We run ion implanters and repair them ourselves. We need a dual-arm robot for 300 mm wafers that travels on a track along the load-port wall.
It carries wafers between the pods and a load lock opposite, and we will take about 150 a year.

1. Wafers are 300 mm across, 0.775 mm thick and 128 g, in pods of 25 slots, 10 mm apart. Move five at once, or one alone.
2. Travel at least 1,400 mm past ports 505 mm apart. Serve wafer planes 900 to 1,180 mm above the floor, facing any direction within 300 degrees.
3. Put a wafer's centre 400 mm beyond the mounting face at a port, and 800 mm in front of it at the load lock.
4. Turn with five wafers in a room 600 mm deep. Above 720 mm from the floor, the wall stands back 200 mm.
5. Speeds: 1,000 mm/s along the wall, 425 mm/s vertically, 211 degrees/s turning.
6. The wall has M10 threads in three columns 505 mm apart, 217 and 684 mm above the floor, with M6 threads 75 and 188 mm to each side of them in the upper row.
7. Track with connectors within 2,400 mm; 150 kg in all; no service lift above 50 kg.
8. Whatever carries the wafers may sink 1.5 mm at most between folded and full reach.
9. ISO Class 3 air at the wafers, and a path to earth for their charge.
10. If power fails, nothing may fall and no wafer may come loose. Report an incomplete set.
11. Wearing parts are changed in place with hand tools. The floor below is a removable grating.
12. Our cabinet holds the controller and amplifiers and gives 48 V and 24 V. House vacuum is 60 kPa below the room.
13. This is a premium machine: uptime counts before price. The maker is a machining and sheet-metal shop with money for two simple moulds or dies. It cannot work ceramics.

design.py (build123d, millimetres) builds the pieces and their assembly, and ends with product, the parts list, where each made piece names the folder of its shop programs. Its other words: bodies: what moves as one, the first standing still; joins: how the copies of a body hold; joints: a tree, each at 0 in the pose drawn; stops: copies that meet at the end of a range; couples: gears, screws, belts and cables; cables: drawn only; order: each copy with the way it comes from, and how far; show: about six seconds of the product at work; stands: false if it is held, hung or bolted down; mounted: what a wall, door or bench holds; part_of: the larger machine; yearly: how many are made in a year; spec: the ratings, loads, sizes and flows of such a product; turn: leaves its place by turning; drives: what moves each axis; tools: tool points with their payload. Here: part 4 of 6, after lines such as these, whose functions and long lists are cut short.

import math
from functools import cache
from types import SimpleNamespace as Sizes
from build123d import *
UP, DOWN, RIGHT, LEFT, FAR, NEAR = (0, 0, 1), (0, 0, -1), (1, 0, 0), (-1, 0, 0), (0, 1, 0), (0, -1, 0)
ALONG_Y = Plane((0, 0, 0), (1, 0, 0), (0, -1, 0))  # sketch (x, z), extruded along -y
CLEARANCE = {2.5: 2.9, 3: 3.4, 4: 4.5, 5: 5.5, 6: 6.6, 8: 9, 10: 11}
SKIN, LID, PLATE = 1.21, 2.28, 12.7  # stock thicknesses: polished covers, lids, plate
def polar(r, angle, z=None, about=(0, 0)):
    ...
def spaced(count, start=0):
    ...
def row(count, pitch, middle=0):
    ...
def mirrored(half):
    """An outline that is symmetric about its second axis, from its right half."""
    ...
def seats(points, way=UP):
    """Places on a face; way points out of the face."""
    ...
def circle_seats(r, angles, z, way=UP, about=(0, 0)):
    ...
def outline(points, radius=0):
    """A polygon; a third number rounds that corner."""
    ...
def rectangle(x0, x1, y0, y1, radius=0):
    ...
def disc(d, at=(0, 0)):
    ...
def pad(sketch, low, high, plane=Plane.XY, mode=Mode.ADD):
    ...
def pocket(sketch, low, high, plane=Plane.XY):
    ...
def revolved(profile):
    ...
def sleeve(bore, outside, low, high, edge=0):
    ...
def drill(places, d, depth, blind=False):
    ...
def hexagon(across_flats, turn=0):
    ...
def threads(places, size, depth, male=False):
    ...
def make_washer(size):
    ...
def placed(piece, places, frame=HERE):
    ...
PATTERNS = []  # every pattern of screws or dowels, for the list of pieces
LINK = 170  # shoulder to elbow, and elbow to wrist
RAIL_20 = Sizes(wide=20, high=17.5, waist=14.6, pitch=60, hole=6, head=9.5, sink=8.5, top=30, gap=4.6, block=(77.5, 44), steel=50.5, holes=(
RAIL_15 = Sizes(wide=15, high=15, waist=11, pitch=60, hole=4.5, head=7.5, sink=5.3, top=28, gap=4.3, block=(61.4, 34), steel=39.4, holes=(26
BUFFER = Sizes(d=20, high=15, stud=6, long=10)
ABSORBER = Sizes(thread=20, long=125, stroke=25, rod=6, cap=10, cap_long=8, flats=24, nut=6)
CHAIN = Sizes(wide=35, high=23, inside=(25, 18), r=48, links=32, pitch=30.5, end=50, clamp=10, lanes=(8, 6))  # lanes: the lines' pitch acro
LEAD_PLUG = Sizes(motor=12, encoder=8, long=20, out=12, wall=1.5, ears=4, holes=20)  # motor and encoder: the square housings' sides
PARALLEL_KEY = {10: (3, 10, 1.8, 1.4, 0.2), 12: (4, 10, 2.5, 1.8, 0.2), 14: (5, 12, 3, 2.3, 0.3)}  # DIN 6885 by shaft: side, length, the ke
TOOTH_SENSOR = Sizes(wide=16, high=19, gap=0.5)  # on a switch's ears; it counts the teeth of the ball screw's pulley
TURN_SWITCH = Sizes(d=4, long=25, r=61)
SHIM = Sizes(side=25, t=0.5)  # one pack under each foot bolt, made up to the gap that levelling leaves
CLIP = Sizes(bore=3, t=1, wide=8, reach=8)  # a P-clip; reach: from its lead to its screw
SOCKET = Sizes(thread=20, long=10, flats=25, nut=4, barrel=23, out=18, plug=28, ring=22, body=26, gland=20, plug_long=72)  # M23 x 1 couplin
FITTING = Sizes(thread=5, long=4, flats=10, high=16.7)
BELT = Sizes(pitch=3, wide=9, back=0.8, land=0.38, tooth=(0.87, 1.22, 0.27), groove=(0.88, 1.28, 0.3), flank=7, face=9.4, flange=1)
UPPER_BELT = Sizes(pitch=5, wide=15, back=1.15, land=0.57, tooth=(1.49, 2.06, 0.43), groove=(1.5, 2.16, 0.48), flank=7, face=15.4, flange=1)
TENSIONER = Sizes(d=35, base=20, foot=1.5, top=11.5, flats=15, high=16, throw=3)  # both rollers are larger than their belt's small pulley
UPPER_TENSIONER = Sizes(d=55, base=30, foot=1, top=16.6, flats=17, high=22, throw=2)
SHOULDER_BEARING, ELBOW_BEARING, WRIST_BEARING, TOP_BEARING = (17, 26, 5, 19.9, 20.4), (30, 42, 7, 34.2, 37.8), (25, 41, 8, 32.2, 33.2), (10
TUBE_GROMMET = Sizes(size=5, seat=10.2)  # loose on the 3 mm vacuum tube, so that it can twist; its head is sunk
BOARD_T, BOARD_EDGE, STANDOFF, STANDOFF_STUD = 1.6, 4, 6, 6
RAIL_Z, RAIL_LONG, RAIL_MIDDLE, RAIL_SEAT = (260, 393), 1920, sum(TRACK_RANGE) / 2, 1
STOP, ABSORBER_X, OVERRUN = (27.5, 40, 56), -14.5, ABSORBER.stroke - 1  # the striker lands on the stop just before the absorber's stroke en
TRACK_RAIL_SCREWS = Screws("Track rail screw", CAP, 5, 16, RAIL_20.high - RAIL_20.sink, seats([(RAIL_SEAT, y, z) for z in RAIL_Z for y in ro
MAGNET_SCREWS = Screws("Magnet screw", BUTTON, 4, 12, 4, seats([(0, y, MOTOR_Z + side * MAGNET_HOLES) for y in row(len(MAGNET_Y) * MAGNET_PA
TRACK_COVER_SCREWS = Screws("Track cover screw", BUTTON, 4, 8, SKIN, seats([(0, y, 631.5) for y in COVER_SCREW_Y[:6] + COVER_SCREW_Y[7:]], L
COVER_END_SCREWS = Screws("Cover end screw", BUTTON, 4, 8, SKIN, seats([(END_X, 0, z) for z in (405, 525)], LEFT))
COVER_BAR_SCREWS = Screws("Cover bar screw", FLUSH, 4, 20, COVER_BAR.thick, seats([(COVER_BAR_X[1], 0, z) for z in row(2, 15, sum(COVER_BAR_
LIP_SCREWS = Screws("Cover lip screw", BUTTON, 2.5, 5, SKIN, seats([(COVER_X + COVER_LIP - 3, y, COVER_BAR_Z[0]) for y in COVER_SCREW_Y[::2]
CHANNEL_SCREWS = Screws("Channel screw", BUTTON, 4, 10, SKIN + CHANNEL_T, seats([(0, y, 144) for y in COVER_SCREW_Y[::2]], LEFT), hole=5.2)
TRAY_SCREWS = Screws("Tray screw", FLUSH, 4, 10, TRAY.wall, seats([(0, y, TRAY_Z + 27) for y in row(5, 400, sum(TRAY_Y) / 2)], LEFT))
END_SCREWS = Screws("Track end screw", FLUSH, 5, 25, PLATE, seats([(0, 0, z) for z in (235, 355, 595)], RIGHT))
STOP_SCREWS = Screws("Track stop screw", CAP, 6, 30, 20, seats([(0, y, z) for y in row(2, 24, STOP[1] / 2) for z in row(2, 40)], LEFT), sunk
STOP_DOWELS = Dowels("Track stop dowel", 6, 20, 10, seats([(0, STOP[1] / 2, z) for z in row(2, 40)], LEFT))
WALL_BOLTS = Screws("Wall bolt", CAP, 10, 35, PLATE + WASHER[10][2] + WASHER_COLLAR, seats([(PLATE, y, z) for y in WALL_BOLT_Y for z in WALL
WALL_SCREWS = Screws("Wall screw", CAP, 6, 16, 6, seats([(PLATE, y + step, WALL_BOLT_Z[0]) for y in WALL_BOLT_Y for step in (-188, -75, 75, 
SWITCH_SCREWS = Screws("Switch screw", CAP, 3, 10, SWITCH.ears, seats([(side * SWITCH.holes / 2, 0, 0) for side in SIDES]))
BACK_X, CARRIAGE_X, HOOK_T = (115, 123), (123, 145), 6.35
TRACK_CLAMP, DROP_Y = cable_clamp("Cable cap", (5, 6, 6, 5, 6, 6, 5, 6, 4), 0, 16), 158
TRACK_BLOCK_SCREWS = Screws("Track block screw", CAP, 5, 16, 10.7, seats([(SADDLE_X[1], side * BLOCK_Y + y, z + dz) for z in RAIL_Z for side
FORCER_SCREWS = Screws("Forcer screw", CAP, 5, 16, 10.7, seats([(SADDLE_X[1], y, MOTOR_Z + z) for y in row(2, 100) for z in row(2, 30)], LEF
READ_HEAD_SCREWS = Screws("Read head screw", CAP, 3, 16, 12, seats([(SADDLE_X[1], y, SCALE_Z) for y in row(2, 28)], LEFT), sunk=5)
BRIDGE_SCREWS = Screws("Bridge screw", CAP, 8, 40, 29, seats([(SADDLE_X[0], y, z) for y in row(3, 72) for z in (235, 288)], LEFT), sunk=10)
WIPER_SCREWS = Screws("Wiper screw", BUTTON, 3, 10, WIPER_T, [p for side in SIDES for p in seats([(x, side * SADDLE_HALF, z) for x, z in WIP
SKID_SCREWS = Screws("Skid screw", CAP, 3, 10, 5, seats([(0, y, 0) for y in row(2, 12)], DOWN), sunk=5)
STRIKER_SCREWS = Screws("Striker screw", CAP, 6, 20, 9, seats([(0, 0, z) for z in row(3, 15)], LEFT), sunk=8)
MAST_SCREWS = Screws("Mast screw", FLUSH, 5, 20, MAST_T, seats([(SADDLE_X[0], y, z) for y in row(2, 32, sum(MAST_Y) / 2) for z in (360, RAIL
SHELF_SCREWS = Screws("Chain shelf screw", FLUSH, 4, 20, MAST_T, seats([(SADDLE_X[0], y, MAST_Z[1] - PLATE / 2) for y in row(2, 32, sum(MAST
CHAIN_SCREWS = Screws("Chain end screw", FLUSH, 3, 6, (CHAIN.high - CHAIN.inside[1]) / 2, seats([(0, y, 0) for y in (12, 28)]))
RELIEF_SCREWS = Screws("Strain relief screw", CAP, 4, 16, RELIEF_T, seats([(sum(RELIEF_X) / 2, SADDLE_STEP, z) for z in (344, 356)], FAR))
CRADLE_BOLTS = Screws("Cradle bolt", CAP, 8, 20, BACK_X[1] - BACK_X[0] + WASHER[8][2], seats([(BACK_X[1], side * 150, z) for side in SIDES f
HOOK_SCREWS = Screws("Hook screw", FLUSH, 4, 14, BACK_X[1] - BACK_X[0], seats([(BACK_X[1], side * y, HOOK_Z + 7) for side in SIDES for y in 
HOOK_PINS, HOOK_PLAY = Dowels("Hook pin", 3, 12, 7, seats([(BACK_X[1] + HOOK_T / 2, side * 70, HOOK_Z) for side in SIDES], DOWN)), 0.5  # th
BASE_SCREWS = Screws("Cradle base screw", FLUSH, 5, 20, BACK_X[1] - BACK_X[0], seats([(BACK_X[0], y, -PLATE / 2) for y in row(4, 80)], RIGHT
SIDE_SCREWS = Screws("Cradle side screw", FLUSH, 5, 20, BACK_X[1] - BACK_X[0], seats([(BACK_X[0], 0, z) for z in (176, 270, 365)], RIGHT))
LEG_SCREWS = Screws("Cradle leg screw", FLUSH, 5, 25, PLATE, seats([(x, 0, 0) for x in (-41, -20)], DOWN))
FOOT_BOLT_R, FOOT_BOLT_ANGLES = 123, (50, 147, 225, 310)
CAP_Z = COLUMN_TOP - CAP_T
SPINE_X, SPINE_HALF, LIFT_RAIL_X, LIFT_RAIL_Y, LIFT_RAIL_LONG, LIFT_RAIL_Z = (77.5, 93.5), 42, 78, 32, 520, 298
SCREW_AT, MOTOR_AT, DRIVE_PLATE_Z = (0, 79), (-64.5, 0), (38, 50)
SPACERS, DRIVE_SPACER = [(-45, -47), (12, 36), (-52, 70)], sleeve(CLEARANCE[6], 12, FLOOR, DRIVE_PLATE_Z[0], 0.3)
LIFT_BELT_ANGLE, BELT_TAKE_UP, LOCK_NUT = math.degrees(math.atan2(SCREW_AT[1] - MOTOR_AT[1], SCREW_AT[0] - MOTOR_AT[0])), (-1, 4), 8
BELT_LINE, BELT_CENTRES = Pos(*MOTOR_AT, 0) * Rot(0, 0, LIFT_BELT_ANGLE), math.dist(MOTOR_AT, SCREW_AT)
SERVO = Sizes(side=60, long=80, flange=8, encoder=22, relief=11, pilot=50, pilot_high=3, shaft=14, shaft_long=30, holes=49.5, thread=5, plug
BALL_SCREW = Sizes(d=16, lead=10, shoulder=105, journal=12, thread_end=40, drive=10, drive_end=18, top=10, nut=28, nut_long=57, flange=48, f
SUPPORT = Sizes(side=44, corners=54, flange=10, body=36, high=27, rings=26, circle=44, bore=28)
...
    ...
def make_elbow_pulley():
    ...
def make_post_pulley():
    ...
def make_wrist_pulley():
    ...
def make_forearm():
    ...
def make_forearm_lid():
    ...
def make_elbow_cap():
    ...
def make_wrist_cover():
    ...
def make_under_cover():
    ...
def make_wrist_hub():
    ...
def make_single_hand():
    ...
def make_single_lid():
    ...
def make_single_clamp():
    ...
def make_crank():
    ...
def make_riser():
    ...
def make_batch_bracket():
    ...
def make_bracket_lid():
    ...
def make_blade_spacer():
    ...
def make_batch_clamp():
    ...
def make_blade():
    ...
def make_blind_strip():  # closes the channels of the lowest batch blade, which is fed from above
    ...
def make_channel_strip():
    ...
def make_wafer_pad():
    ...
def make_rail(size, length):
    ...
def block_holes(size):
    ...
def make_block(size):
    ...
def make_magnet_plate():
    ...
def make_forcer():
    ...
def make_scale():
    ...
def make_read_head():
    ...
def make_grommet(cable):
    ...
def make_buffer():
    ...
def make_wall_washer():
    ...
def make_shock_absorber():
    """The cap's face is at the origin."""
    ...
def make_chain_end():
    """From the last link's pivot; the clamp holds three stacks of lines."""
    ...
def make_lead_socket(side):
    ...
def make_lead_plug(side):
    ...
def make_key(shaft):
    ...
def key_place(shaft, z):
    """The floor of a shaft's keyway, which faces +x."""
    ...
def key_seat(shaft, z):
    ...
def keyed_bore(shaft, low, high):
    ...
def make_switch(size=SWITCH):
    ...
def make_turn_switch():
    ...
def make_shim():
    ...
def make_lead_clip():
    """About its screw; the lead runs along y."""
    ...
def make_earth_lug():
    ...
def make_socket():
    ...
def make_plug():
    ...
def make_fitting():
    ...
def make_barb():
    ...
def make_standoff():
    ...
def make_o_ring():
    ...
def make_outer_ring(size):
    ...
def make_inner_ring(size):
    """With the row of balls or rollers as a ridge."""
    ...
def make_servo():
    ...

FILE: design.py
def make_servo_shaft():
    with BuildPart() as shaft:
        add(revolved([(0, -SERVO.shaft_long), (SERVO.shaft, -SERVO.shaft_long, 0.5), (SERVO.shaft, 19.9), (0, 19.9)]))
        key_seat(SERVO.shaft, PULLEY_KEY_Z - DRIVE_PLATE_Z[1])
    return shaft.part


def make_ball_screw():
    s = BALL_SCREW
    with BuildPart() as screw:
        add(revolved([(0, s.drive_end), (s.drive, s.drive_end, 0.5), (s.drive, s.thread_end), (s.journal, s.thread_end, 0.5), (s.journal, s.shoulder), (s.d, s.shoulder), (s.d, CAP_Z - 2, 1), (s.journal + 0.5, CAP_Z - 2),
                      (s.journal + 0.5, CAP_Z + 0.5), (s.top + 0.01, CAP_Z + 0.5), (s.top + 0.01, CAP_Z + 6, 0.4), (0, CAP_Z + 6)]))
        key_seat(s.drive, PULLEY_KEY_Z)
        key_seat(s.journal, BRAKE_KEY_Z)
    return screw.part


def make_ball_nut():
    s = BALL_SCREW
    with BuildPart() as nut:
        add(revolved([(s.d, -s.flange_t), (s.flange, -s.flange_t, 0.5), (s.flange, 0), (s.nut, 0), (s.nut, s.nut_long - s.flange_t, 0.8), (s.d, s.nut_long - s.flange_t)]))
        pad(rectangle(*row(2, s.flange), *row(2, s.flats)), -s.flange_t, s.nut_long, mode=Mode.INTERSECT)
        NUT_SCREWS.cleared(Pos(*SCREW_AT, NUT_Z).inverse())
    return nut.part


def make_support():
    s = SUPPORT
    with BuildPart() as case:
        add(revolved([(s.bore, 0), (s.corners, 0), (s.corners, s.flange), (s.body, s.flange), (s.body, s.high, 0.8), (s.bore, s.high)]))
        pad(rectangle(*row(2, s.side), *row(2, s.side)), 0, s.high, mode=Mode.INTERSECT)
        SUPPORT_SCREWS.cleared(SUPPORT_SEAT.inverse())
    return case.part


def make_support_rings():
    with BuildPart() as rings:
        add(revolved(sleeve(BALL_SCREW.journal, SUPPORT.bore - 0.2, 0, SUPPORT.rings, 0.3)))
    return rings.part


def make_brake():
    with BuildPart() as brake:
        add(revolved(sleeve(BRAKE.hub + 0.6, BRAKE.d, BRAKE_Z, BRAKE_Z + BRAKE.high, 0.5)))
        BRAKE_SCREWS.cleared(SCREW_AXIS.inverse())
    return brake.part


def make_brake_hub():
    """The lock nut clamps it between the support's rings and the screw's shoulder."""
    ends = (DRIVE_PLATE_Z[1] + SUPPORT.rings, BALL_SCREW.shoulder)
    with BuildPart() as hub:
        pad(disc(BRAKE.hub), *ends)
        keyed_bore(BALL_SCREW.journal, *ends)
    return hub.part


def make_lock_nut():
    with BuildPart() as nut:
        pad(hexagon(19), -LOCK_NUT, 0)
        pocket(disc(BALL_SCREW.journal), -LOCK_NUT, 0)
    return nut.part


def make_lift_pulley(shaft, screws, flange=0):
    """Only the motor's has flanges, so the belt slides onto the screw's from below."""
    s, top = LIFT_PULLEY, LIFT_PULLEY.face + 2 * LIFT_PULLEY.flange
    with BuildPart() as pulley:
        pad(disc(tip_diameter(LIFT_TEETH)), flange, top - flange)
        grooves(LIFT_TEETH, flange, face=top - 2 * flange)
        for low in (0, top - flange) if flange else ():
            pad(disc(s.flange_d), low, low + flange)
        pad(disc(s.hub), top, top + s.hub_high)
        keyed_bore(shaft, 0, top + s.hub_high)
        screws.tapped_across((s.hub - shaft) / 2)
    return pulley.part


def belt_plan(wheels, grown=0):
    """The area inside a belt that runs anticlockwise round the wheels (centre, radius); a negative radius presses on its back."""
    pairs = list(zip(wheels, wheels[1:] + wheels[:1]))
    leaves = [math.degrees(math.atan2(b[1] - a[1], b[0] - a[0]) - math.acos((ra - rb) / math.dist(a, b))) for (a, ra), (b, rb) in pairs]
    with BuildSketch() as sketch:
        with BuildLine():
            for k, ((a, ra), (b, rb)) in enumerate(pairs):
                wrap = (leaves[k] - leaves[k - 1]) % 360 - 360 * (ra < 0)
                ThreePointArc(*[polar(ra + grown, leaves[k] - wrap * share, about=a) for share in (1, 0.5, 0)])
                Line(polar(ra + grown, leaves[k], about=a), polar(rb + grown, leaves[k], about=b))
        make_face()
    return sketch.sketch


def belt_tooth(size):
    """Points round a tooth, each as its place along the belt and its height."""
    r, high, root = size.tooth
    lean = math.radians(size.flank)
    foot = ((r + root + (high - r - root) * math.sin(lean)) / math.cos(lean), root)
    return mirrored([polar(root, angle, about=foot) for angle in (270, 225, 180 + size.flank)] + [polar(r, angle, about=(0, high - r)) for angle in (size.flank, 40, 73)])[::-1]


def make_belt(size, teeth, count, distance, *rollers):
    """An HTD belt round two pulleys, the first at the origin, with a tooth at its -x end; each roller is a place and a diameter."""
    r0, r1 = [pitch_radius(n, size) for n in teeth]
    wheels = [((0, 0), r0), ((distance, 0), r1)] + [(at, -d / 2 - size.back) for at, d in rollers]
    pitch_line = belt_plan(wheels).wire()
    start = pitch_line.param_at_point((-r0, 0, 0))
    sense = -round((pitch_line % start).Y)

    def point(along, depth):
        u = (start + sense * along / pitch_line.length) % 1
        way = pitch_line % u * sense
        return tuple(pitch_line @ u + Vector(-way.Y, way.X) * (size.land + depth))[:2]

    def on_tooth(middle, u, depth):
        """A tooth keeps its width where the belt bends."""
        return point(middle + u * abs(u) / math.dist(point(middle, depth), point(middle + u, depth)), depth)

    with BuildPart() as belt:
        pad(belt_plan(wheels, size.back) - outline([on_tooth(k * pitch_line.length / count, *p) for k in range(count) for p in belt_tooth(size)]), -size.wide / 2, size.wide / 2)
    return belt.part


def make_tensioner(s, hole):
    with BuildPart() as roller:
        add(revolved([(0, 0), (s.base, 0), (s.base, s.foot), (s.d, s.foot, 0.2), (s.d, s.top, 0.2), (0, s.top)]))
        pad(hexagon(s.flats), s.top, s.high)  # a spanner turns the eccentric here
        drill(seats([(-s.throw, 0, s.high)]), hole, s.high)
    return roller.part


def make_fan():
    with BuildPart() as fan:
        pad(rectangle(*row(2, FAN.side), *row(2, FAN.side), 4), 0, FAN.high)
        pocket(disc(FAN.duct), 0, FAN.high)
        pad(disc(FAN.hub), 0, FAN.high - 2)
        with Locations((0, 0, 1.5)), PolarLocations(FAN.duct * 0.38, 3):  # struts
            Box(FAN.duct / 3.7, 3, 3)
        with Locations((0, 0, FAN.high * 0.55)), PolarLocations(FAN.duct * 0.35, 7):  # blades
            Box(FAN.duct / 4.6, 17, 1.2, rotation=(50, 0, 0))
        FAN_SCREWS.cleared(FAN_SEAT.inverse())
    return fan.part


def make_valve():
    wide, long, high = VALVE
    with BuildPart() as valve:
        pad(rectangle(*row(2, wide), 0, long), -high / 2, high / 2)
        pad(disc(7), -long - 4, -long, ALONG_Y)  # outlet
        VALVE_SCREWS.cleared()
    return valve.part


def make_reducer_case(s):
    with BuildPart() as case:
        add(revolved([(s.shaft + 0.9, -s.deep), (s.body, -s.deep, 0.8), (s.body, 0), (s.flange, 0), (s.flange, s.flange_t), (s.body, s.flange_t), (s.body, s.out - 1, 0.8), (s.output + 0.9, s.out - 1),
                      (s.output + 0.9, 2), (s.shaft + 0.9, 2)]))
        drill(circle_seats(s.circle / 2, spaced(12), s.flange_t), s.hole, s.flange_t)
    return case.part


def output_holes(s):
    return circle_seats(s.output_circle / 2, spaced(12), s.out)


def make_reducer_output(s):
    with BuildPart() as output:
        add(revolved([(s.shaft + 0.9, 2.3), (s.output, 2.3, 0.5), (s.output, s.out, 0.5), (s.shaft + 5, s.out), (s.shaft + 5, s.out - 1), (s.shaft + 0.9, s.out - 1)]))
        drill(output_holes(s), s.thread, 1.5 * s.thread)
    return output.part


def make_reducer_input(s):
    with BuildPart() as shaft:
        add(revolved([(s.bore, s.input_end), (s.input, s.input_end, 0.3), (s.input, -s.deep - 0.4), (s.shaft, -s.deep - 0.4), (s.shaft, s.out + 1, 0.5), (s.bore, s.out + 1)]))
        drill(s.hub_screws.places, 3, 4.5)
    return shaft.part


def make_stator(s):
    with BuildPart() as stack:
        add(revolved(sleeve(s.air, s.stator, *s.stack_z, 0.2)))
        with Locations((0, 0, sum(s.stack_z) / 2)), PolarLocations(s.air / 2, 18):  # slot mouths
            Box(2.4, 1.2, s.stack, mode=Mode.SUBTRACT)
    return stack.part


def make_windings(s):
    tall = (s.windings - s.stack) / 2
    with BuildPart() as windings:
        for low in (s.stack_z[0] - tall, s.stack_z[1]):
            add(revolved(sleeve(s.air + 2.6, s.stator - 2 * s.rim, low, low + tall, 1)))
        for z in (s.stack_z[0] - tall, s.stack_z[1] + tall):  # between the coils
            with Locations((0, 0, z)), PolarLocations((s.air + s.stator) / 4, 18):
                Box((s.stator - s.air) / 2, 1, 1.5 * tall, mode=Mode.SUBTRACT)
    return windings.part


def make_rotor(s):
    with BuildPart() as rotor:
        add(revolved(sleeve(s.rotor, s.air - 1.2, *s.rotor_z, 0.2)))
        with Locations((0, 0, sum(s.rotor_z) / 2)), PolarLocations(s.air / 2 - 0.6, 20):  # gaps between the magnets
            Box(4, 0.5, s.stack + 4, mode=Mode.SUBTRACT)
    return rotor.part


def make_encoder_ring(s):
    with BuildPart() as ring:
        add(revolved(sleeve(s.rotor, s.ring, s.hub_end, s.hub_end + 3, 0.2)))
    return ring.part


def make_encoder_reader(s):
    with BuildPart() as reader:
        add(revolved(sleeve(*s.reader, *s.reader_z)))
        drill(s.reader_screws.places, s.reader_screws.size, s.reader_z[1] - s.reader_z[0])
    return reader.part


# ================================================================ assembly
if __name__ == "__main__":
    assembly = Compound(children=[
        TRACK * make_track_plate(),  # Track plate-1
        TRACK * make_track_cover(),  # Track cover-1
        TRACK * make_short_track_cover(),  # Short track cover-1
        TRACK * make_cover_bar(),  # Cover bar-1
        TRACK * make_track_channel(),  # Track channel-1
        TRACK * make_track_skirt(),  # Track skirt-1
        TRACK * TRACK_ENDS[0] * make_track_end(),  # Track end-1
        TRACK * TRACK_ENDS[1] * make_socket_end(),  # Socket end-1
        TRACK * make_cable_tray(),  # Cable tray-1
        TRACK * make_scale(),  # Track scale-1
        *placed(make_track_stop(), TRACK_STOPS, TRACK),  # Track stop
        *placed(make_rail(RAIL_20, RAIL_LONG), TRACK_RAILS, TRACK),  # Track rail
        *placed(make_block(RAIL_20), TRACK_BLOCKS, TRACK),  # Track block
        *placed(make_magnet_plate(), MAGNETS, TRACK),  # Magnet plate
        *placed(make_shock_absorber(), [stop * Location(Plane((ABSORBER_X, -OVERRUN, 0), UP, NEAR)) for stop in TRACK_STOPS], TRACK),  # Shock absorber
        *placed(make_chain_end(), CHAIN_ENDS, COLUMN),  # Chain end
        *placed(make_buffer(), LIFT_BUFFERS, COLUMN),  # Buffer
        *placed(make_switch(), SWITCHES),  # Limit switch
        *placed(make_socket(), SOCKETS[:3]),  # Power inlet
        SOCKETS[3] * make_socket(),  # Signal inlet-1
        SOCKETS[4] * make_socket(),  # Scale inlet-1
        *placed(make_socket(), SOCKETS[5:7]),  # Power socket
        SOCKETS[7] * make_socket(),  # Signal socket-1
        *placed(make_plug(), SOCKETS[5:7]),  # Power plug
        SOCKETS[7] * make_plug(),  # Signal plug-1
        *placed(make_fitting(), FITTINGS),  # Tube fitting
        *placed(make_wall_washer(), [p * Pos(0, 0, PLATE) for p in WALL_BOLTS.places], TRACK),  # Wall washer
        *WALL_BOLTS.at(TRACK),  # Wall bolt
        *WALL_SCREWS.at(TRACK),  # Wall screw
        *TRACK_RAIL_SCREWS.at(TRACK),  # Track rail screw
        *MAGNET_SCREWS.at(TRACK),  # Magnet screw
        *TRACK_COVER_SCREWS.at(TRACK),  # Track cover screw
        *COVER_END_SCREWS.at(*[TRACK * end for end in TRACK_ENDS]),  # Cover end screw
        *COVER_BAR_SCREWS.at(*[TRACK * end for end in TRACK_ENDS]),  # Cover bar screw
        *LIP_SCREWS.at(TRACK),  # Cover lip screw
        *CHANNEL_SCREWS.at(TRACK),  # Channel screw
        *TRAY_SCREWS.at(TRACK),  # Tray screw
        *END_SCREWS.at(*[TRACK * end for end in TRACK_ENDS]),  # Track end screw
        *STOP_SCREWS.at(*[TRACK * stop for stop in TRACK_STOPS]),  # Track stop screw
        *STOP_DOWELS.at(*[TRACK * stop for stop in TRACK_STOPS]),  # Track stop dowel
        *CHAIN_SCREWS.at(*[COLUMN * end for end in CHAIN_ENDS]),  # Chain end screw
        *SWITCH_SCREWS.at(*SWITCHES, COLUMN * SENSOR_SEAT),  # Switch screw
        COLUMN * make_saddle(),  # Saddle-1
        COLUMN * make_forcer(),  # Forcer-1
        COLUMN * make_read_head(),  # Read head-1
        COLUMN * make_cable_mast(),  # Cable mast-1
        COLUMN * make_chain_shelf(),  # Chain shelf-1
        COLUMN * make_strain_relief(),  # Strain relief-1
        COLUMN * make_bridge(),  # Bridge-1
        COLUMN * make_carriage_plate(),  # Carriage plate-1
        *placed(make_wiper(), WIPERS, COLUMN),  # Wiper
        *placed(make_skid(), SKIDS, COLUMN),  # Skid
        *placed(make_striker(), STRIKERS, COLUMN),  # Striker
        *placed(make_cable_cap(), TRACK_CLAMPS, COLUMN),  # Cable cap
        *TRACK_CLAMP.screws.at(*[COLUMN * clamp for clamp in TRACK_CLAMPS]),  # Cable cap screw
        *STRIKER_SCREWS.at(*[COLUMN * striker for striker in STRIKERS]),  # Striker screw
        *SHELF_SCREWS.at(COLUMN),  # Chain shelf screw
        *TRACK_BLOCK_SCREWS.at(COLUMN),  # Track block screw
        *FORCER_SCREWS.at(COLUMN),  # Forcer screw
        *READ_HEAD_SCREWS.at(COLUMN),  # Read head screw
        *MAST_SCREWS.at(COLUMN),  # Mast screw
        *RELIEF_SCREWS.at(COLUMN),  # Strain relief screw
        *BRIDGE_SCREWS.at(COLUMN),  # Bridge screw
        *WIPER_SCREWS.at(COLUMN),  # Wiper screw
        *SKID_SCREWS.at(*[COLUMN * skid for skid in SKIDS]),  # Skid screw
        COLUMN * make_cradle_back(),  # Cradle back-1
        COLUMN * make_hook_bar(),  # Hook bar-1
        COLUMN * make_cradle_base(),  # Cradle base-1
        *placed(make_cradle_side(), CRADLE_SIDES, COLUMN),  # Cradle side
        *placed(make_washer(8), [p * Pos(0, 0, BACK_X[1] - BACK_X[0]) for p in CRADLE_BOLTS.places], COLUMN),  # Cradle washer
        *CRADLE_BOLTS.at(COLUMN),  # Cradle bolt
        *HOOK_SCREWS.at(COLUMN),  # Hook screw
        *HOOK_PINS.at(COLUMN),  # Hook pin
        *BASE_SCREWS.at(COLUMN),  # Cradle base screw
        *SIDE_SCREWS.at(*[COLUMN * side for side in CRADLE_SIDES]),  # Cradle side screw
        *LEG_SCREWS.at(*[COLUMN * side for side in CRADLE_SIDES]),  # Cradle leg screw
        COLUMN * make_foot_flange(),  # Foot flange-1
        COLUMN * make_belt_cover(),  # Belt cover-1
        COLUMN * make_drum(),  # Drum-1
        COLUMN * make_spine(),  # Spine-1
        COLUMN * make_column_cap(),  # Column cap-1
        COLUMN * make_column_cover(),  # Column cover-1
        COLUMN * make_front_cover(),  # Front cover-1
        COLUMN * make_connector_box(),  # Connector box-1
        COLUMN * make_box_lid(),  # Box lid-1

        COLUMN * make_box_hatch(),  # Box hatch-1
        COLUMN * Pos(*BASE_BOARD_AT, BOX_Z[0] + BOX_FLOOR + STANDOFF) * make_junction_board(),  # Junction board-1
        COLUMN * FAN_SEAT * make_fan(),  # Fan-1
        *placed(make_column_post(), POSTS, COLUMN),  # Column post
        *placed(make_shim(), [Rot(0, 0, angle) * Pos(FOOT_BOLT_R, 0, 0) for angle in FOOT_BOLT_ANGLES], COLUMN),  # Levelling shim
        *placed(make_standoff(), [COLUMN * p for p in BASE_STANDOFFS] + [HEAD * p for p in HEAD_STANDOFFS]),  # Standoff
        *placed(make_lead_clip(), CLIP_SCREWS.places, COLUMN),  # Lead clip
        *CLIP_SCREWS.at(COLUMN),  # Lead clip screw
        *FOOT_BOLTS.at(COLUMN),  # Foot bolt
        *FOOT_DOWELS.at(COLUMN),  # Foot dowel
        *JACK_SCREWS.at(COLUMN),  # Jack screw
        *BELT_COVER_SCREWS.at(COLUMN),  # Belt cover screw
        *DRUM_SCREWS.at(COLUMN),  # Drum screw
        *SPINE_SCREWS.at(COLUMN),  # Spine screw
        *SPINE_DOWELS.at(COLUMN),  # Spine dowel
        *POST_SCREWS.at(*[COLUMN * post for post in POSTS]),  # Column post screw
        *CAP_POST_SCREWS.at(*[COLUMN * post for post in POSTS]),  # Cap post screw
        *CAP_SCREWS.at(COLUMN),  # Cap spine screw
        *MAIN_COVER_SCREWS.at(COLUMN),  # Column cover screw
        *FRONT_COVER_SCREWS.at(COLUMN),  # Front cover screw
        *BOX_SCREWS.at(COLUMN),  # Box screw
        *BOX_LID_SCREWS.at(COLUMN),  # Box lid screw
        *HATCH_SCREWS.at(COLUMN),  # Box hatch screw
        *BASE_BOARD_SCREWS.at(COLUMN),  # Junction board screw
        *FAN_SCREWS.at(COLUMN),  # Fan screw
        COLUMN * make_drive_plate(),  # Drive plate-1
        COLUMN * MOTOR_SEAT * make_servo(),  # Lift motor-1
        LIFT_SHAFTS[0] * Pos(0, 0, DRIVE_PLATE_Z[1]) * make_servo_shaft(),  # Lift motor shaft-1
        COLUMN * MOTOR_SEAT * SERVO_SOCKETS[0] * make_lead_plug(LEAD_PLUG.motor),  # Lift motor plug-1
        COLUMN * MOTOR_SEAT * SERVO_SOCKETS[1] * make_lead_plug(LEAD_PLUG.encoder),  # Lift encoder plug-1
        COLUMN * make_motor_nut_plate(),  # Motor nut plate-1
        LIFT_SHAFTS[0] * key_place(SERVO.shaft, PULLEY_KEY_Z) * make_key(SERVO.shaft),  # Motor key-1
        LIFT_SHAFTS[1] * key_place(BALL_SCREW.drive, PULLEY_KEY_Z) * make_key(BALL_SCREW.drive),  # Screw key-1
        LIFT_SHAFTS[1] * key_place(BALL_SCREW.journal, BRAKE_KEY_Z) * make_key(BALL_SCREW.journal),  # Brake key-1
        LIFT_SHAFTS[1] * make_brake_hub(),  # Lift brake hub-1
        COLUMN * SCREW_AXIS * make_brake(),  # Lift brake-1
        COLUMN * make_brake_seat(),  # Brake seat-1
        COLUMN * SENSOR_SEAT * make_switch(TOOTH_SENSOR),  # Speed sensor-1
        LIFT_PULLEYS[0] * make_lift_pulley(SERVO.shaft, PULLEY_SCREWS[0], LIFT_PULLEY.flange),  # Motor pulley-1
        LIFT_PULLEYS[1] * make_lift_pulley(BALL_SCREW.drive, PULLEY_SCREWS[1]),  # Screw pulley-1
        LIFT_BELT * make_belt(BELT, (LIFT_TEETH, LIFT_TEETH), LIFT_BELT_TEETH, BELT_CENTRES),  # Lift belt-1
        LIFT_SHAFTS[1] * make_ball_screw(),  # Ball screw-1
        COLUMN * SCREW_AXIS * Pos(0, 0, NUT_Z) * make_ball_nut(),  # Ball nut-1
        COLUMN * SUPPORT_SEAT * make_support(),  # Screw support-1
        COLUMN * SUPPORT_SEAT * make_support_rings(),  # Screw support rings-1
        COLUMN * SUPPORT_SEAT * make_lock_nut(),  # Lock nut-1
        COLUMN * SCREW_AXIS * Pos(0, 0, CAP_Z + 0.5) * make_outer_ring(TOP_BEARING),  # Top bearing outer ring-1
        COLUMN * SCREW_AXIS * Pos(0, 0, CAP_Z + 0.5) * make_inner_ring(TOP_BEARING),  # Top bearing inner ring-1
        COLUMN * make_nut_bracket(),  # Nut bracket-1
        COLUMN * make_slide_plate(),  # Slide plate-1
        COLUMN * make_comb(),  # Comb-1
        COLUMN * COMBS[0] * make_fixed_comb(),  # Fixed comb-1
        LEAD_SOCKETS[3] * make_lead_socket(LEAD_PLUG.encoder),  # Encoder socket-1
        LEAD_SOCKETS[3] * make_lead_plug(LEAD_PLUG.encoder),  # Encoder plug-1
        COLUMN * make_tube_foot(),  # Tube foot-1
        COLUMN * make_lift_tube(),  # Lift tube-1
        *placed(make_comb_cap(), COMBS, COLUMN),  # Comb cap
        *placed(make_lead_socket(LEAD_PLUG.motor), LEAD_SOCKETS[:3]),  # Motor socket
        *placed(make_lead_plug(LEAD_PLUG.motor), LEAD_SOCKETS[:3]),  # Motor plug
        *placed(make_drive_spacer(), [Pos(*p, 0) for p in SPACERS], COLUMN),  # Drive spacer
        *placed(make_rail(RAIL_15, LIFT_RAIL_LONG), LIFT_RAILS, COLUMN),  # Lift rail
        *placed(make_block(RAIL_15), LIFT_BLOCKS, COLUMN),  # Lift block
        *SPACER_SCREWS.at(COLUMN),  # Drive plate screw
        *SERVO_SCREWS.at(COLUMN),  # Lift motor screw
        *PULLEY_SCREWS[0].at(LIFT_PULLEYS[0]),  # Motor pulley set screw
        *PULLEY_SCREWS[1].at(LIFT_PULLEYS[1]),  # Screw pulley set screw
        *SUPPORT_SCREWS.at(COLUMN),  # Support screw
        *NUT_SCREWS.at(COLUMN),  # Ball nut screw
        *BRACKET_SCREWS.at(COLUMN),  # Nut bracket screw
        *LIFT_RAIL_SCREWS.at(COLUMN),  # Lift rail screw
        *LIFT_BLOCK_SCREWS.at(COLUMN),  # Lift block screw
        *BRAKE_SCREWS.at(COLUMN),  # Brake screw
        *FIXED_COMB_SCREWS.at(COLUMN * POSTS[1]),  # Fixed comb screw
        *COMB_SCREWS.at(COLUMN),  # Comb screw
        *LIFT_CLAMP.screws.at(*[COLUMN * comb for comb in COMBS]),  # Comb cap screw
        *LEAD_SOCKET_SCREWS.at(*LEAD_SOCKETS),  # Lead socket screw
        *TUBE_FOOT_SCREWS.at(COLUMN),  # Tube foot screw
        *TUBE_SCREWS.at(COLUMN),  # Lift tube screw
        TURN_DRIVE * make_turn_housing(),  # Turn housing-1
        TURN_DRIVE * Rot(0, 0, TURN_HOLES[0]) * make_reducer_case(TURN),  # Turn reducer case-1
        TURN_DRIVE * make_reducer_output(TURN),  # Turn reducer output-1
        TURN_DRIVE * make_reducer_input(TURN),  # Turn reducer input-1
        TURN_DRIVE * make_stator(TURN),  # Turn stator-1
        TURN_DRIVE * make_windings(TURN),  # Turn windings-1
        TURN_DRIVE * make_rotor(TURN),  # Turn rotor-1
        TURN_DRIVE * make_turn_rotor_hub(),  # Turn rotor hub-1
        TURN_DRIVE * make_encoder_ring(TURN),  # Turn encoder ring-1
        TURN_DRIVE * make_encoder_reader(TURN),  # Turn encoder reader-1
        TURN_DRIVE * make_turn_end_cap(),  # Turn end cap-1
        TURN_DRIVE * TURN_LEAD_SEATS[0] * make_grommet(TURN_LEADS[0][0]),  # Turn power grommet-1
        TURN_DRIVE * TURN_LEAD_SEATS[1] * make_grommet(TURN_LEADS[1][0]),  # Turn signal grommet-1
        *placed(make_grommet(ARM_LEADS[0][0]), [drive * ARM_LEAD_SEATS[0] for drive in ARM_DRIVES]),  # Arm power grommet
        *placed(make_grommet(ARM_LEADS[1][0]), [drive * seat for drive in ARM_DRIVES for seat in ARM_LEAD_SEATS[1:]]),  # Arm signal grommet
        TURN_DRIVE * make_liner(),  # Liner-1
        TURN_DRIVE * STOP_PLACE * make_turn_stop(),  # Turn stop-1
        *TURN_FLANGE_SCREWS.at(TURN_DRIVE),  # Turn reducer screw
        *TURN_STOP_SCREWS.at(TURN_DRIVE),  # Turn stop screw
        *TURN.hub_screws.at(TURN_DRIVE),  # Turn hub screw
        *TURN.cap_screws.at(TURN_DRIVE),  # Turn cap screw
        *TURN.reader_screws.at(TURN_DRIVE),  # Turn encoder screw
        HEAD * make_head_floor(),  # Head floor-1
        HEAD * DOG_PLACE * make_turn_dog(),  # Turn dog-1
        HEAD * DOG_PLACE * Pos(TURN_SWITCH.r, 0, 0) * make_turn_switch(),  # Turn switch-1
        HEAD * make_head_clamp(),  # Head clamp-1
        HEAD * HEAD_CLAMP_SEAT * make_head_clamp_cap(),  # Head clamp cap-1
        HEAD * make_top_plate(),  # Top plate-1
        HEAD * make_manifold(),  # Manifold-1
        HEAD * Pos(*HEAD_BOARD_AT, HEAD_FLOOR + STANDOFF) * make_head_board(),  # Head board-1
        *placed(make_pillar(), [Pos(*p, 0) for p in PILLARS], HEAD),  # Pillar
        *placed(make_seam_bar(), SEAM_BARS, HEAD),  # Seam bar
        *placed(make_head_sleeve(), HALVES, HEAD),  # Head sleeve
        *placed(make_valve(), VALVES, HEAD),  # Vacuum valve
        *DOG_SCREWS.at(HEAD * DOG_PLACE),  # Turn dog screw
        *TURN_SWITCH_SCREW.at(HEAD * DOG_PLACE),  # Turn switch set screw
        *HEAD_CLAMP_SCREWS.at(HEAD),  # Head clamp screw
        *HEAD_CLAMP.screws.at(HEAD * HEAD_CLAMP_SEAT),  # Head clamp cap screw
        *ARM_STOP_PINS.at(HEAD),  # Shoulder stop pin
        *FLOOR_SCREWS.at(HEAD),  # Head floor screw
        *PILLAR_FOOT_SCREWS.at(HEAD),  # Pillar foot screw
        *PILLAR_CAPS.at(HEAD),  # Pillar cap screw
        *PILLAR_SCREWS.at(HEAD),  # Pillar top screw
        *BAR_FOOT_SCREWS.at(*[HEAD * bar for bar in SEAM_BARS]),  # Seam bar screw
        *SLEEVE_RIM_SCREWS.at(*[HEAD * half for half in HALVES]),  # Sleeve rim screw
        *SLEEVE_SEAM_SCREWS.at(*[HEAD * half for half in HALVES]),  # Sleeve seam screw
        *MANIFOLD_SCREWS.at(HEAD),  # Manifold screw
        *MANIFOLD_PLUG.at(HEAD),  # Manifold plug
        *VALVE_SCREWS.at(*[HEAD * valve for valve in VALVES]),  # Valve screw
        *HEAD_BOARD_SCREWS.at(HEAD),  # Head board screw
        *placed(make_arm_housing(), ARM_DRIVES),  # Arm housing
        *placed(make_reducer_case(ARM), ARM_DRIVES),  # Arm reducer case
        *placed(make_reducer_output(ARM), [link * Pos(0, 0, OUTPUT_Z - ARM.out) for link in UPPERS]),  # Arm reducer output
        *placed(make_reducer_input(ARM), ARM_DRIVES),  # Arm reducer input
        *placed(make_stator(ARM), ARM_DRIVES),  # Arm stator
        *placed(make_windings(ARM), ARM_DRIVES),  # Arm windings
        *placed(make_rotor(ARM), ARM_DRIVES),  # Arm rotor
        *placed(make_arm_rotor_hub(), ARM_DRIVES),  # Arm rotor hub
        *placed(make_encoder_ring(ARM), ARM_DRIVES),  # Arm encoder ring
        *placed(make_encoder_reader(ARM), ARM_DRIVES),  # Arm encoder reader
        *placed(make_arm_end_cap(), ARM_DRIVES),  # Arm end cap
        *ARM_FLANGE_SCREWS.at(*ARM_DRIVES),  # Arm reducer screw
        *ARM.hub_screws.at(*ARM_DRIVES),  # Arm hub screw
        *ARM.cap_screws.at(*ARM_DRIVES),  # Arm cap screw
        *ARM.reader_screws.at(*ARM_DRIVES),  # Arm encoder screw
        *POST_SET_SCREWS.at(*ARM_DRIVES),  # Shoulder post set screw
        *placed(make_upper_link(), UPPERS),  # Upper link
        *placed(make_upper_lid(), UPPERS),  # Upper lid
        *placed(make_elbow_housing(), UPPERS),  # Elbow housing
        *placed(make_shoulder_post(), UPPERS),  # Shoulder post
        *placed(make_shoulder_pulley(), UPPERS),  # Shoulder pulley
        *placed(make_outer_ring(SHOULDER_BEARING), UPPERS),  # Post bearing outer ring
        *placed(make_inner_ring(SHOULDER_BEARING), UPPERS),  # Post bearing inner ring
        *placed(make_belt(UPPER_BELT, UPPER_TEETH, UPPER_BELT_TEETH, LINK, (UPPER_ROLLER, UPPER_TENSIONER.d)), [link * Pos(0, 0, UPPER_BELT_Z + UPPER_BELT.face / 2) for link in UPPERS]),  # Upper belt
        *placed(make_tensioner(UPPER_TENSIONER, UPPER_TENSIONER_SCREWS.size), UPPER_TENSIONERS),  # Upper tensioner
        *placed(make_tensioner(TENSIONER, CLEARANCE[TENSIONER_SCREWS.size]), TENSIONERS),  # Tensioner
        *placed(make_elbow_post(), ELBOWS),  # Elbow post
        *placed(make_elbow_pulley(), ELBOWS),  # Elbow pulley
        *placed(make_elbow_hub(), ELBOWS),  # Elbow hub
        *placed(make_elbow_ring(), ELBOWS),  # Elbow ring
        *placed(make_elbow_bottom(), ELBOWS),  # Elbow bottom
        *placed(make_inner_spacer(), ELBOWS),  # Inner spacer
        *placed(make_outer_spacer(), ELBOWS),  # Outer spacer
        *placed(make_outer_ring(ELBOW_BEARING), ELBOW_BEARINGS),  # Elbow bearing outer ring
        *placed(make_inner_ring(ELBOW_BEARING), ELBOW_BEARINGS),  # Elbow bearing inner ring
        *OUTPUT_SCREWS.at(*UPPERS),  # Shoulder screw
        *SHOULDER_PULLEY_SCREWS.at(*UPPERS),  # Shoulder pulley screw
        *SHOULDER_PULLEY_DOWEL.at(*UPPERS),  # Shoulder pulley dowel
        *ELBOW_POST_SCREWS.at(*UPPERS),  # Elbow post screw
        *HOUSING_SCREWS.at(*UPPERS),  # Elbow housing screw
        *HOUSING_DOWELS.at(*UPPERS),  # Elbow housing dowel
        *ELBOW_BOTTOM_SCREWS.at(*UPPERS),  # Elbow bottom screw
        *RING_SCREWS.at(*UPPERS),  # Elbow ring screw
        *ELBOW_PULLEY_SCREWS.at(*UPPERS),  # Elbow pulley screw
        *UPPER_LID_SCREWS.at(*UPPERS),  # Upper lid screw
        *UPPER_TENSIONER_SCREWS.at(*UPPER_TENSIONERS),  # Upper tensioner screw
        *TENSIONER_SCREWS.at(*TENSIONERS),  # Tensioner screw
        *placed(make_forearm(), FOREARMS),  # Forearm
        *placed(make_forearm_lid(), FOREARMS),  # Forearm lid
        *placed(make_elbow_cap(), FOREARMS),  # Elbow cap
        *placed(make_wrist_cover(), FOREARMS),  # Wrist cover
        *placed(make_under_cover(), FOREARMS),  # Under cover
        *placed(make_post_pulley(), FOREARMS),  # Post pulley
        *placed(make_belt(BELT, FORE_TEETH, FORE_BELT_TEETH, LINK, (FORE_ROLLER, TENSIONER.d)), [link * Pos(0, 0, FORE_BELT_Z + BELT.face / 2) for link in FOREARMS]),  # Forearm belt
        *placed(make_wrist_pulley(), WRISTS),  # Wrist pulley
        *placed(make_wrist_hub(), WRISTS),  # Wrist hub
        *placed(make_outer_ring(WRIST_BEARING), [wrist * Pos(0, 0, WRIST_SEAT) for wrist in WRISTS]),  # Wrist bearing outer ring
        *placed(make_inner_ring(WRIST_BEARING), [wrist * Pos(0, 0, WRIST_SEAT) for wrist in WRISTS]),  # Wrist bearing inner ring
        *FOREARM_SCREWS.at(*FOREARMS),  # Forearm screw
        *POST_PULLEY_SCREWS.at(*FOREARMS),  # Post pulley set screw
        *WRIST_COVER_SCREWS.at(*FOREARMS),  # Wrist cover screw
        *FORE_LID_SCREWS.at(*FOREARMS),  # Forearm lid screw
        *ELBOW_CAP_SCREWS.at(*FOREARMS),  # Elbow cap screw
        *UNDER_COVER_SCREWS.at(*FOREARMS),  # Under cover screw
        *WRIST_PULLEY_SCREWS.at(*WRISTS),  # Wrist pulley screw
        *WRIST_DOWELS.at(*[HAND * wrist for wrist in WRISTS_IN_HAND]),  # Wrist dowel
        HAND * make_single_hand(),  # Single hand-1
        HAND * make_single_lid(),  # Single lid-1
        HAND * make_single_clamp(),  # Single clamp-1
        HAND * make_crank(),  # Crank-1
        HAND * make_riser(),  # Riser-1
        HAND * make_batch_bracket(),  # Batch bracket-1
        HAND * make_bracket_lid(),  # Bracket lid-1

        HAND * make_batch_clamp(),  # Batch clamp-1
        *placed(make_blade_spacer(), BLADES[2:4]),  # Blade spacer
        *placed(make_blade(), BLADES),  # Blade
        BLADES[1] * make_blind_strip(),  # Blind strip-1
        *placed(make_channel_strip(), BLADES[:1] + BLADES[2:]),  # Channel strip
        *placed(make_wafer_pad(), [blade * Pos(*p, -PAD_SEAT) for blade in BLADES for p in PADS]),  # Wafer pad
        *placed(make_grommet(TUBE_GROMMET.size), TUBE_GROMMETS),  # Tube grommet
        *placed(make_o_ring(), O_RINGS),  # O-ring
        *placed(make_barb(), [passage * seats([(0, ROOM_END, 0)], NEAR)[0] for passage in PASSAGES]),  # Hose barb
        *PASSAGE_PLUG.at(*PASSAGES),  # Passage plug
        *placed(make_earth_lug(), EARTH_LUGS),  # Earth lug
        *EARTH_SCREW.at(*EARTH_LUGS),  # Earth screw
        *SINGLE_WRIST_SCREWS.at(HAND * WRISTS_IN_HAND[1]),  # Single hand screw
        *BATCH_WRIST_SCREWS.at(HAND * WRISTS_IN_HAND[0]),  # Batch hand screw
        *TILT_SCREWS.at(*[HAND * tilt for tilt in TILTS]),  # Hand tilt screw
        *SINGLE_CLAMP_SCREWS.at(HAND),  # Single clamp screw
        *SINGLE_DOWELS.at(HAND),  # Single dowel
        *SINGLE_LID_SCREWS.at(HAND),  # Single lid screw
        *RISER_SCREWS.at(HAND),  # Riser screw
        *RISER_DOWELS.at(HAND),  # Riser dowel
        *BATCH_CLAMP_SCREWS.at(HAND),  # Batch clamp screw
        *LOW_BLADE_SCREWS.at(HAND),  # Low blade screw
        *BATCH_DOWELS.at(HAND),  # Batch dowel
        *BRACKET_LID_SCREWS.at(HAND),  # Bracket lid screw
    ])


# ================================================================ pieces
ALLOY, SHEET, STAINLESS = "aluminium 6061-T6", "aluminium 5052-H32", "stainless steel 304"
SATIN, POLISHED = "satin anodised aluminium", "polished stainless steel"
MADE = {
    (ALLOY, SATIN): """Track plate, Track end, Socket end, Track stop, Cable tray, Saddle, Striker, Cable mast, Chain shelf, Bridge, Carriage plate, Cradle back, Hook bar, Cradle base, Cradle side, Foot flange, Drum,
        Spine, Column post, Column cap, Connector box, Drive plate, Drive spacer, Nut bracket, Slide plate, Brake seat, Tube foot, Lift tube, Turn housing, Turn rotor hub, Turn end cap, Head clamp, Liner,
        Head floor, Top plate, Manifold, Pillar, Seam bar, Arm housing, Arm rotor hub, Arm end cap, Upper link, Elbow housing, Elbow hub, Elbow ring, Elbow bottom, Forearm, Elbow cap,
        Single hand, Single clamp, Crank, Riser, Batch bracket, Batch clamp, Blade spacer""",
    (ALLOY, "grey anodised aluminium"): "Blade, Shoulder pulley, Elbow pulley, Post pulley, Wrist pulley",
    (SHEET, SATIN): "Wiper, Box lid, Upper lid, Forearm lid, Wrist cover, Under cover, Single lid, Bracket lid, Blind strip, Channel strip, Cable cap, Comb cap, Head clamp cap, Belt cover",
    (SHEET, "black anodised aluminium"): "Track channel",
    (STAINLESS, POLISHED): "Track cover, Short track cover, Track skirt, Column cover, Front cover, Head sleeve, Box hatch",
    (STAINLESS, "stainless steel"): "Motor nut plate",
    ("stainless steel 303", "stainless steel"): "Shoulder post, Elbow post, Wrist hub, Inner spacer, Outer spacer, Cover bar",
    ("alloy steel 42CrMo4", "nickel"): "Turn stop, Turn dog",  # quenched and tempered as sold
    ("acetal (POM)", "white plastic"): "Skid, Comb, Fixed comb, Strain relief",
    ("rubber FKM", "#55524d rubber"): "Wafer pad",  # a static-dissipative compound, set in conductive adhesive
    ("FR4", "green"): "Junction board, Head board",
}
# contact faces, masked for anodising: a wafer's charge runs from the pads through the clamped blade roots to the hand's earth lug, and the box's lug earths the column and the cradle
BARE = {
    "Blade": "pad seats, and both faces of the root", "Blade spacer": "both blade seats", "Batch bracket": "both blade seats, and the lug's seat", "Single hand": "the blade's seat and the lug's",
    "Top plate": "lug seats", "Connector box": "socket seats, the lug's seat, and the face on the drum", "Drum": "the box's seat, and the lower end", "Foot flange": "the drum's seat, and shim seats",
    "Cradle base": "shim seats", "Socket end": "socket seats, and the edge on the track plate", "Track plate": "the socket end's seat",
}


def listed(text):
    return [name.strip() for name in text.split(",")]


def bought(name, material, finish, grams, **more):
    return {"bought": name, "material": material, "finish": finish, "grams": grams, **more}


def axial_thread(d, pitch, low, high, male=True):
    return {"male": male, "d": d, "pitch": pitch, "from": [0, 0, high], "to": [0, 0, low]}


def guide_pieces(axis, size, name, rail_grams, block_grams):
    return {f"{axis} rail": bought(name, "bearing steel", "ground steel", rail_grams),
            f"{axis} block": bought(name, "bearing steel", "ground steel", block_grams, threads=threads(block_holes(size), size.thread, size.deep))}


def drive_pieces(joint, s, reducer, motor, grams):
    encoder = f"absolute magnetic ring encoder {s.ring} x {s.rotor}, multi-turn with a 3 V backup cell, 5 V"
    parts = [("reducer case", reducer, "alloy steel", "grey steel"), ("reducer output", reducer, "bearing steel", "bright steel"), ("reducer input", reducer, "alloy steel", "bright steel"),
             ("stator", motor, "laminated silicon steel", "steel"), ("windings", motor, "copper, potted", "copper"), ("rotor", motor, "steel ring with neodymium magnets", "nickel"),
             ("encoder ring", encoder, "stainless steel 430", "black steel"), ("encoder reader", encoder, "FR4", "green")]
    pieces = {f"{joint} {part}": bought(*sold, g) for (part, *sold), g in zip(parts, grams)}
    pieces[f"{joint} reducer output"]["threads"] = threads(output_holes(s), s.thread, 1.5 * s.thread)
    pieces[f"{joint} reducer input"]["threads"] = threads(s.hub_screws.places, 3, 4.5)
    pieces[f"{joint} encoder reader"]["threads"] = threads(s.reader_screws.places, 2.5, s.reader_z[1] - s.reader_z[0])
    return pieces


def belt_piece(size, teeth, grams):
    return bought(f"timing belt HTD {size.pitch}M, polyurethane with high-flex steel cords, {size.wide} wide, endless, {teeth * size.pitch} long, {teeth} teeth", "polyurethane rubber", "black rubber", grams, flexible=True)


def tensioner_piece(s, fixing, grams, **more):
    return bought(f"eccentric belt tensioner, aluminium roller {s.d} x {s.top - s.foot:g} on a sealed ball bearing, throw {s.throw}, {fixing}", "aluminium and bearing steel", "aluminium", grams, **more)


def pulley_piece(shaft, screws, flanges, *sold):
    wall = (LIFT_PULLEY.hub - shaft) / 2
    return bought(f"timing pulley HTD 3M, {LIFT_TEETH} teeth, 9 mm belt, {flanges}, bore {shaft} with keyway", *sold, threads=threads([p * Pos(0, 0, wall) for p in screws.places], screws.size, wall))


def connector_pieces(use, pins):
    socket, screwed_in = f"circular M23 panel socket, screw-in M20, with a removable crimp insert, {pins}", axial_thread(SOCKET.thread, 1.5, -SOCKET.long, 0)
    return {f"{use} inlet": bought(socket, "brass", "nickel", 45, threads=[screwed_in]),
            f"{use} socket": bought(socket, "brass", "nickel", 45, threads=[screwed_in, axial_thread(SOCKET.barrel, 1, SOCKET.nut + 2, SOCKET.out)]),
            f"{use} plug": bought(f"circular M23 cable plug, keyed, with a cord grip for two cables, {pins}", "brass", "nickel", 70, threads=[axial_thread(SOCKET.barrel, 1, SOCKET.nut + 2, SOCKET.out, False)])}


def lead_plug_pieces(use, pins, grams):
    pair = f"wire-to-wire crimp connector pair, keyed and latching, with screw ears, {pins}"
    return {f"{use} {half}": bought(pair, "PA66 and brass", "black plastic", grams) for half in ("socket", "plug")}


LINEAR_MOTOR, SCALE_UNIT = "iron-core linear motor, 120 N, 300 N peak, 48 V 6 A", "absolute optical linear encoder, tape scale 1640 long, 5 V"
SERVO_UNIT, SCREW_UNIT = "AC servo motor 60 mm, 200 W, 0.64 N m, 3000 rpm, 48 V 6 A, keyed shaft, with absolute encoder and plugs", "ball screw and nut 16 x 10, thread 453 long, ends machined with keyways, 10.8 kN"
SUPPORT_UNIT, BRAKE_UNIT = "fixed bearing unit FK12 for a ball screw, with lock nut", "spring-applied holding brake 50 x 20, 1 N m, keyed hub bore 12, 24 V 7 W"
ELBOW_UNIT = "angular contact ball bearing 71806, 30 x 42 x 7, 25 degrees, one of a matched back-to-back pair with medium preload, 4.4 kN, lip seals, conductive clean-room grease"
WRIST_UNIT = "crossed roller bearing 2508 UU, 25 x 41 x 8, 3.83 kN, lip seals, conductive clean-room grease"
PIECES = {
    **{name: {"folder": name.lower().replace(" ", "_"), "material": material, "finish": finish} for (material, finish), names in MADE.items() for name in listed(names)},
    # all screws go in with medium thread locker, but for those of covers and lids; the plugs in the vacuum passages go in with thread sealant
    **{pattern.name: {"bought": pattern.bought, "finish": "stainless steel"} for pattern in PATTERNS},
    **{pattern.name: {"bought": pattern.bought, "finish": "stainless steel", "hosted": True} for pattern in (WALL_BOLTS, WALL_SCREWS)},
    **guide_pieces("Track", RAIL_20, f"profile rail and carriage 20, standard, {RAIL_LONG} long, 17.8 kN", 4240, 300),
    **guide_pieces("Lift", RAIL_15, f"profile rail and carriage 15, standard, {LIFT_RAIL_LONG} long, 11.4 kN", 755, 180),
    **drive_pieces("Turn", TURN, "strain wave reducer, hollow unit 25, 50 to 1, 39 N m, bore 29", "frameless servo motor kit 85 x 13, bore 51, 1.4 N m, 48 V 9.2 A", (1428, 420, 200, 164, 168, 120, 27, 12)),
    **drive_pieces("Arm", ARM, "strain wave reducer, hollow unit 17, 50 to 1, 16 N m, bore 19", "frameless servo motor kit 60 x 10, bore 33, 0.5 N m, 48 V 5.5 A", (680, 200, 120, 68, 70, 54, 22, 10)),
    "Wall washer": bought("flanged collar for M10, bore 10.5, 16 across, 7 long, flange 20 x 2", "stainless steel", "stainless steel", 8),
    "Cradle washer": {"bought": "ISO7089 M8", "finish": "stainless steel"},
    "O-ring": {"bought": "ORING 4x1", "material": "rubber FKM"},
    **{f"{name} grommet": bought(f"rubber sleeve grommet for a {lead[0]} mm cable", "rubber EPDM", "black rubber", 0.3)
       for name, lead in zip(("Tube", "Turn power", "Turn signal", "Arm power", "Arm signal"), [(TUBE_GROMMET.size,)] + TURN_LEADS + ARM_LEADS)},
    "Magnet plate": bought(LINEAR_MOTOR, "steel with neodymium magnets", "nickel", 2300),
    "Forcer": bought(LINEAR_MOTOR, "laminated silicon steel and copper, potted", "black plastic", 850, threads=threads(FORCER_SCREWS.places, FORCER_SCREWS.size, FORCER_SCREWS.depth)),
    "Track scale": bought(SCALE_UNIT, "stainless steel", "brass", 40),
    "Read head": bought(SCALE_UNIT, "aluminium", "black plastic", 30, threads=threads(READ_HEAD_SCREWS.places, READ_HEAD_SCREWS.size, READ_HEAD_SCREWS.depth)),
    "Shock absorber": bought("hydraulic shock absorber M20 x 1.5 with lock nut, self-compensating, stroke 25, 40 J, for 30 to 200 kg", "steel", "nickel", 200,
                             threads=[axial_thread(ABSORBER.thread, 1.5, -ABSORBER.long, -ABSORBER.cap_long - ABSORBER.stroke)]),
    "Chain end": bought(f"end bracket with cable clamp, sold with its clean-room energy chain, 25 x 18 inside, R {CHAIN.r}, {CHAIN.links} links of {CHAIN.pitch}, with separators", "PA6-GF30", "black plastic", 24),
    "Buffer": bought("polyurethane buffer 20 x 15, 90 Shore A, one stud M6 x 10", "polyurethane rubber", "black rubber", 12, threads=[axial_thread(BUFFER.stud, 1, -BUFFER.long, 0)]),
    "Limit switch": bought("inductive proximity switch, block type, 24 V, normally closed, 2.5 mm range", "PBT", "yellow plastic", 6),
    "Turn switch": bought(f"inductive proximity switch, plain barrel {TURN_SWITCH.d} x {TURN_SWITCH.long}, 24 V, normally closed, 1.2 mm range", "stainless steel", "stainless steel", 2),
    "Speed sensor": bought("Hall effect gear tooth sensor, block type, two channels, 0 to 15 kHz, 24 V", "PBT", "black plastic", 8),
    "Levelling shim": bought(f"pack of square levelling shims {SHIM.side} x {SHIM.side} with a hole for M8, leaves of 0.025 to 0.5", "stainless steel 304", "stainless steel", 1.9),
    "Lead clip": bought(f"P-clip for a {CLIP.bore} mm cable, {CLIP.wide} wide, with a hole for M3", "PA66", "black plastic", 0.3),
    "Earth lug": bought("crimp ring terminal M3 with a toothed eye, for earthing", "copper, tinned", "tin", 0.8),
    **connector_pieces("Power", "6 pins of 2 mm and earth, 63 V 20 A"),
    **connector_pieces("Signal", "26 pins, 63 V 3 A"),
    "Scale inlet": connector_pieces("Scale", "12 pins, 63 V 3 A")["Scale inlet"],
    **lead_plug_pieces("Motor", "4 pins, 23 A", 4),
    **lead_plug_pieces("Encoder", "6 pins, 3 A", 2),
    "Tube fitting": bought("push-in pneumatic fitting M5, 4 mm tube, straight, 10 bar", "brass", "nickel", 7, threads=[axial_thread(FITTING.thread, 0.8, -FITTING.long, 0)]),
    "Hose barb": bought("hose barb for 3 mm tube, plain shank", "brass", "nickel", 0.3),
    "Standoff": bought("brass standoff M3 x 6, with a 6 mm stud", "brass", "brass", 1.4, threads=[axial_thread(3, 0.5, -STANDOFF_STUD, 0), axial_thread(3, 0.5, 1.5, STANDOFF, False)]),
    "Fan": bought("axial fan 60 x 60 x 25, 24 V 2 W, 38 m3/h", "pbt, glass-filled", "black plastic", 64),
    "Vacuum valve": bought("latching solenoid valve 3/2 for vacuum, 15 mm, 24 V 1 W, switched by pulses, with pressure switch", "PBT and stainless steel", "grey plastic", 38),
    "Lift motor": bought(SERVO_UNIT, "aluminium, steel and copper", "black paint", 840),
    "Lift motor plug": bought(SERVO_UNIT, "PA66 and brass", "black plastic", 4),
    "Lift encoder plug": bought(SERVO_UNIT, "PA66 and brass", "black plastic", 2),
    "Lift brake": bought(BRAKE_UNIT, "steel and copper", "zinc steel", 230),
    "Lift brake hub": bought(BRAKE_UNIT, "steel", "bright steel", 30),
    **{f"{name} key": bought("parallel key DIN6885 A {0} x {0} x {1}, steel C45".format(*PARALLEL_KEY[shaft]), "steel C45", "bright steel", grams)
       for name, shaft, grams in (("Motor", SERVO.shaft, 2.14), ("Screw", BALL_SCREW.drive, 0.66), ("Brake", BALL_SCREW.journal, 1.15))},
    "Lift motor shaft": bought(SERVO_UNIT, "steel", "bright steel", 62),
    "Motor pulley": pulley_piece(SERVO.shaft, PULLEY_SCREWS[0], "two flanges", "aluminium 6061", "aluminium", 45),
    "Screw pulley": pulley_piece(BALL_SCREW.drive, PULLEY_SCREWS[1], "no flanges", "steel C45", "nickel", 120),
    "Lift belt": belt_piece(BELT, LIFT_BELT_TEETH, 8),
    "Upper belt": belt_piece(UPPER_BELT, UPPER_BELT_TEETH, 34),
    "Forearm belt": belt_piece(BELT, FORE_BELT_TEETH, 11),
    "Tensioner": tensioner_piece(TENSIONER, "bore 4.5", 42),
    "Upper tensioner": tensioner_piece(UPPER_TENSIONER, "tapped M5", 150, threads=threads(UPPER_TENSIONER_SCREWS.places, UPPER_TENSIONER_SCREWS.size, UPPER_TENSIONER.high)),

    "Ball screw": bought(SCREW_UNIT, "bearing steel", "bright steel", 770, threads=[axial_thread(BALL_SCREW.d, BALL_SCREW.lead, BALL_SCREW.shoulder, CAP_Z - 2), axial_thread(BALL_SCREW.journal, 1, BALL_SCREW.thread_end, DRIVE_PLATE_Z[1] + 2)]),
    "Ball nut": bought(SCREW_UNIT, "bearing steel", "grey steel", 241, threads=[axial_thread(BALL_SCREW.d, BALL_SCREW.lead, -BALL_SCREW.flange_t, BALL_SCREW.nut_long - BALL_SCREW.flange_t, False)]),
    "Screw support": bought(SUPPORT_UNIT, "steel", "black steel", 170),
    "Screw support rings": bought(SUPPORT_UNIT, "bearing steel", "bright steel", 70),
    "Lock nut": bought("bearing lock nut M12 x 1", "steel", "black steel", 13, threads=[axial_thread(BALL_SCREW.journal, 1, -LOCK_NUT, 0, False)]),
    **{f"{name} bearing {ring} ring": {"bought": f"BEARING {number}"} for name, number in (("Top", 6800), ("Post", 6803)) for ring in ("outer", "inner")},
    "Elbow bearing outer ring": bought(ELBOW_UNIT, "bearing steel", "ground steel", 12),
    "Elbow bearing inner ring": bought(ELBOW_UNIT, "bearing steel", "ground steel", 13),
    "Wrist bearing outer ring": bought(WRIST_UNIT, "bearing steel", "ground steel", 29),
    "Wrist bearing inner ring": bought(WRIST_UNIT, "bearing steel", "ground steel", 21),
}


# ================================================================ bodies and joints
def copies(names, *numbers):
    return [f"{name}-{n}" for name in listed(names) for n in numbers or (1,)]


def screws_of(*patterns, sets=(0,)):
    return [name for pattern in patterns for name in pattern.names(*sets)]
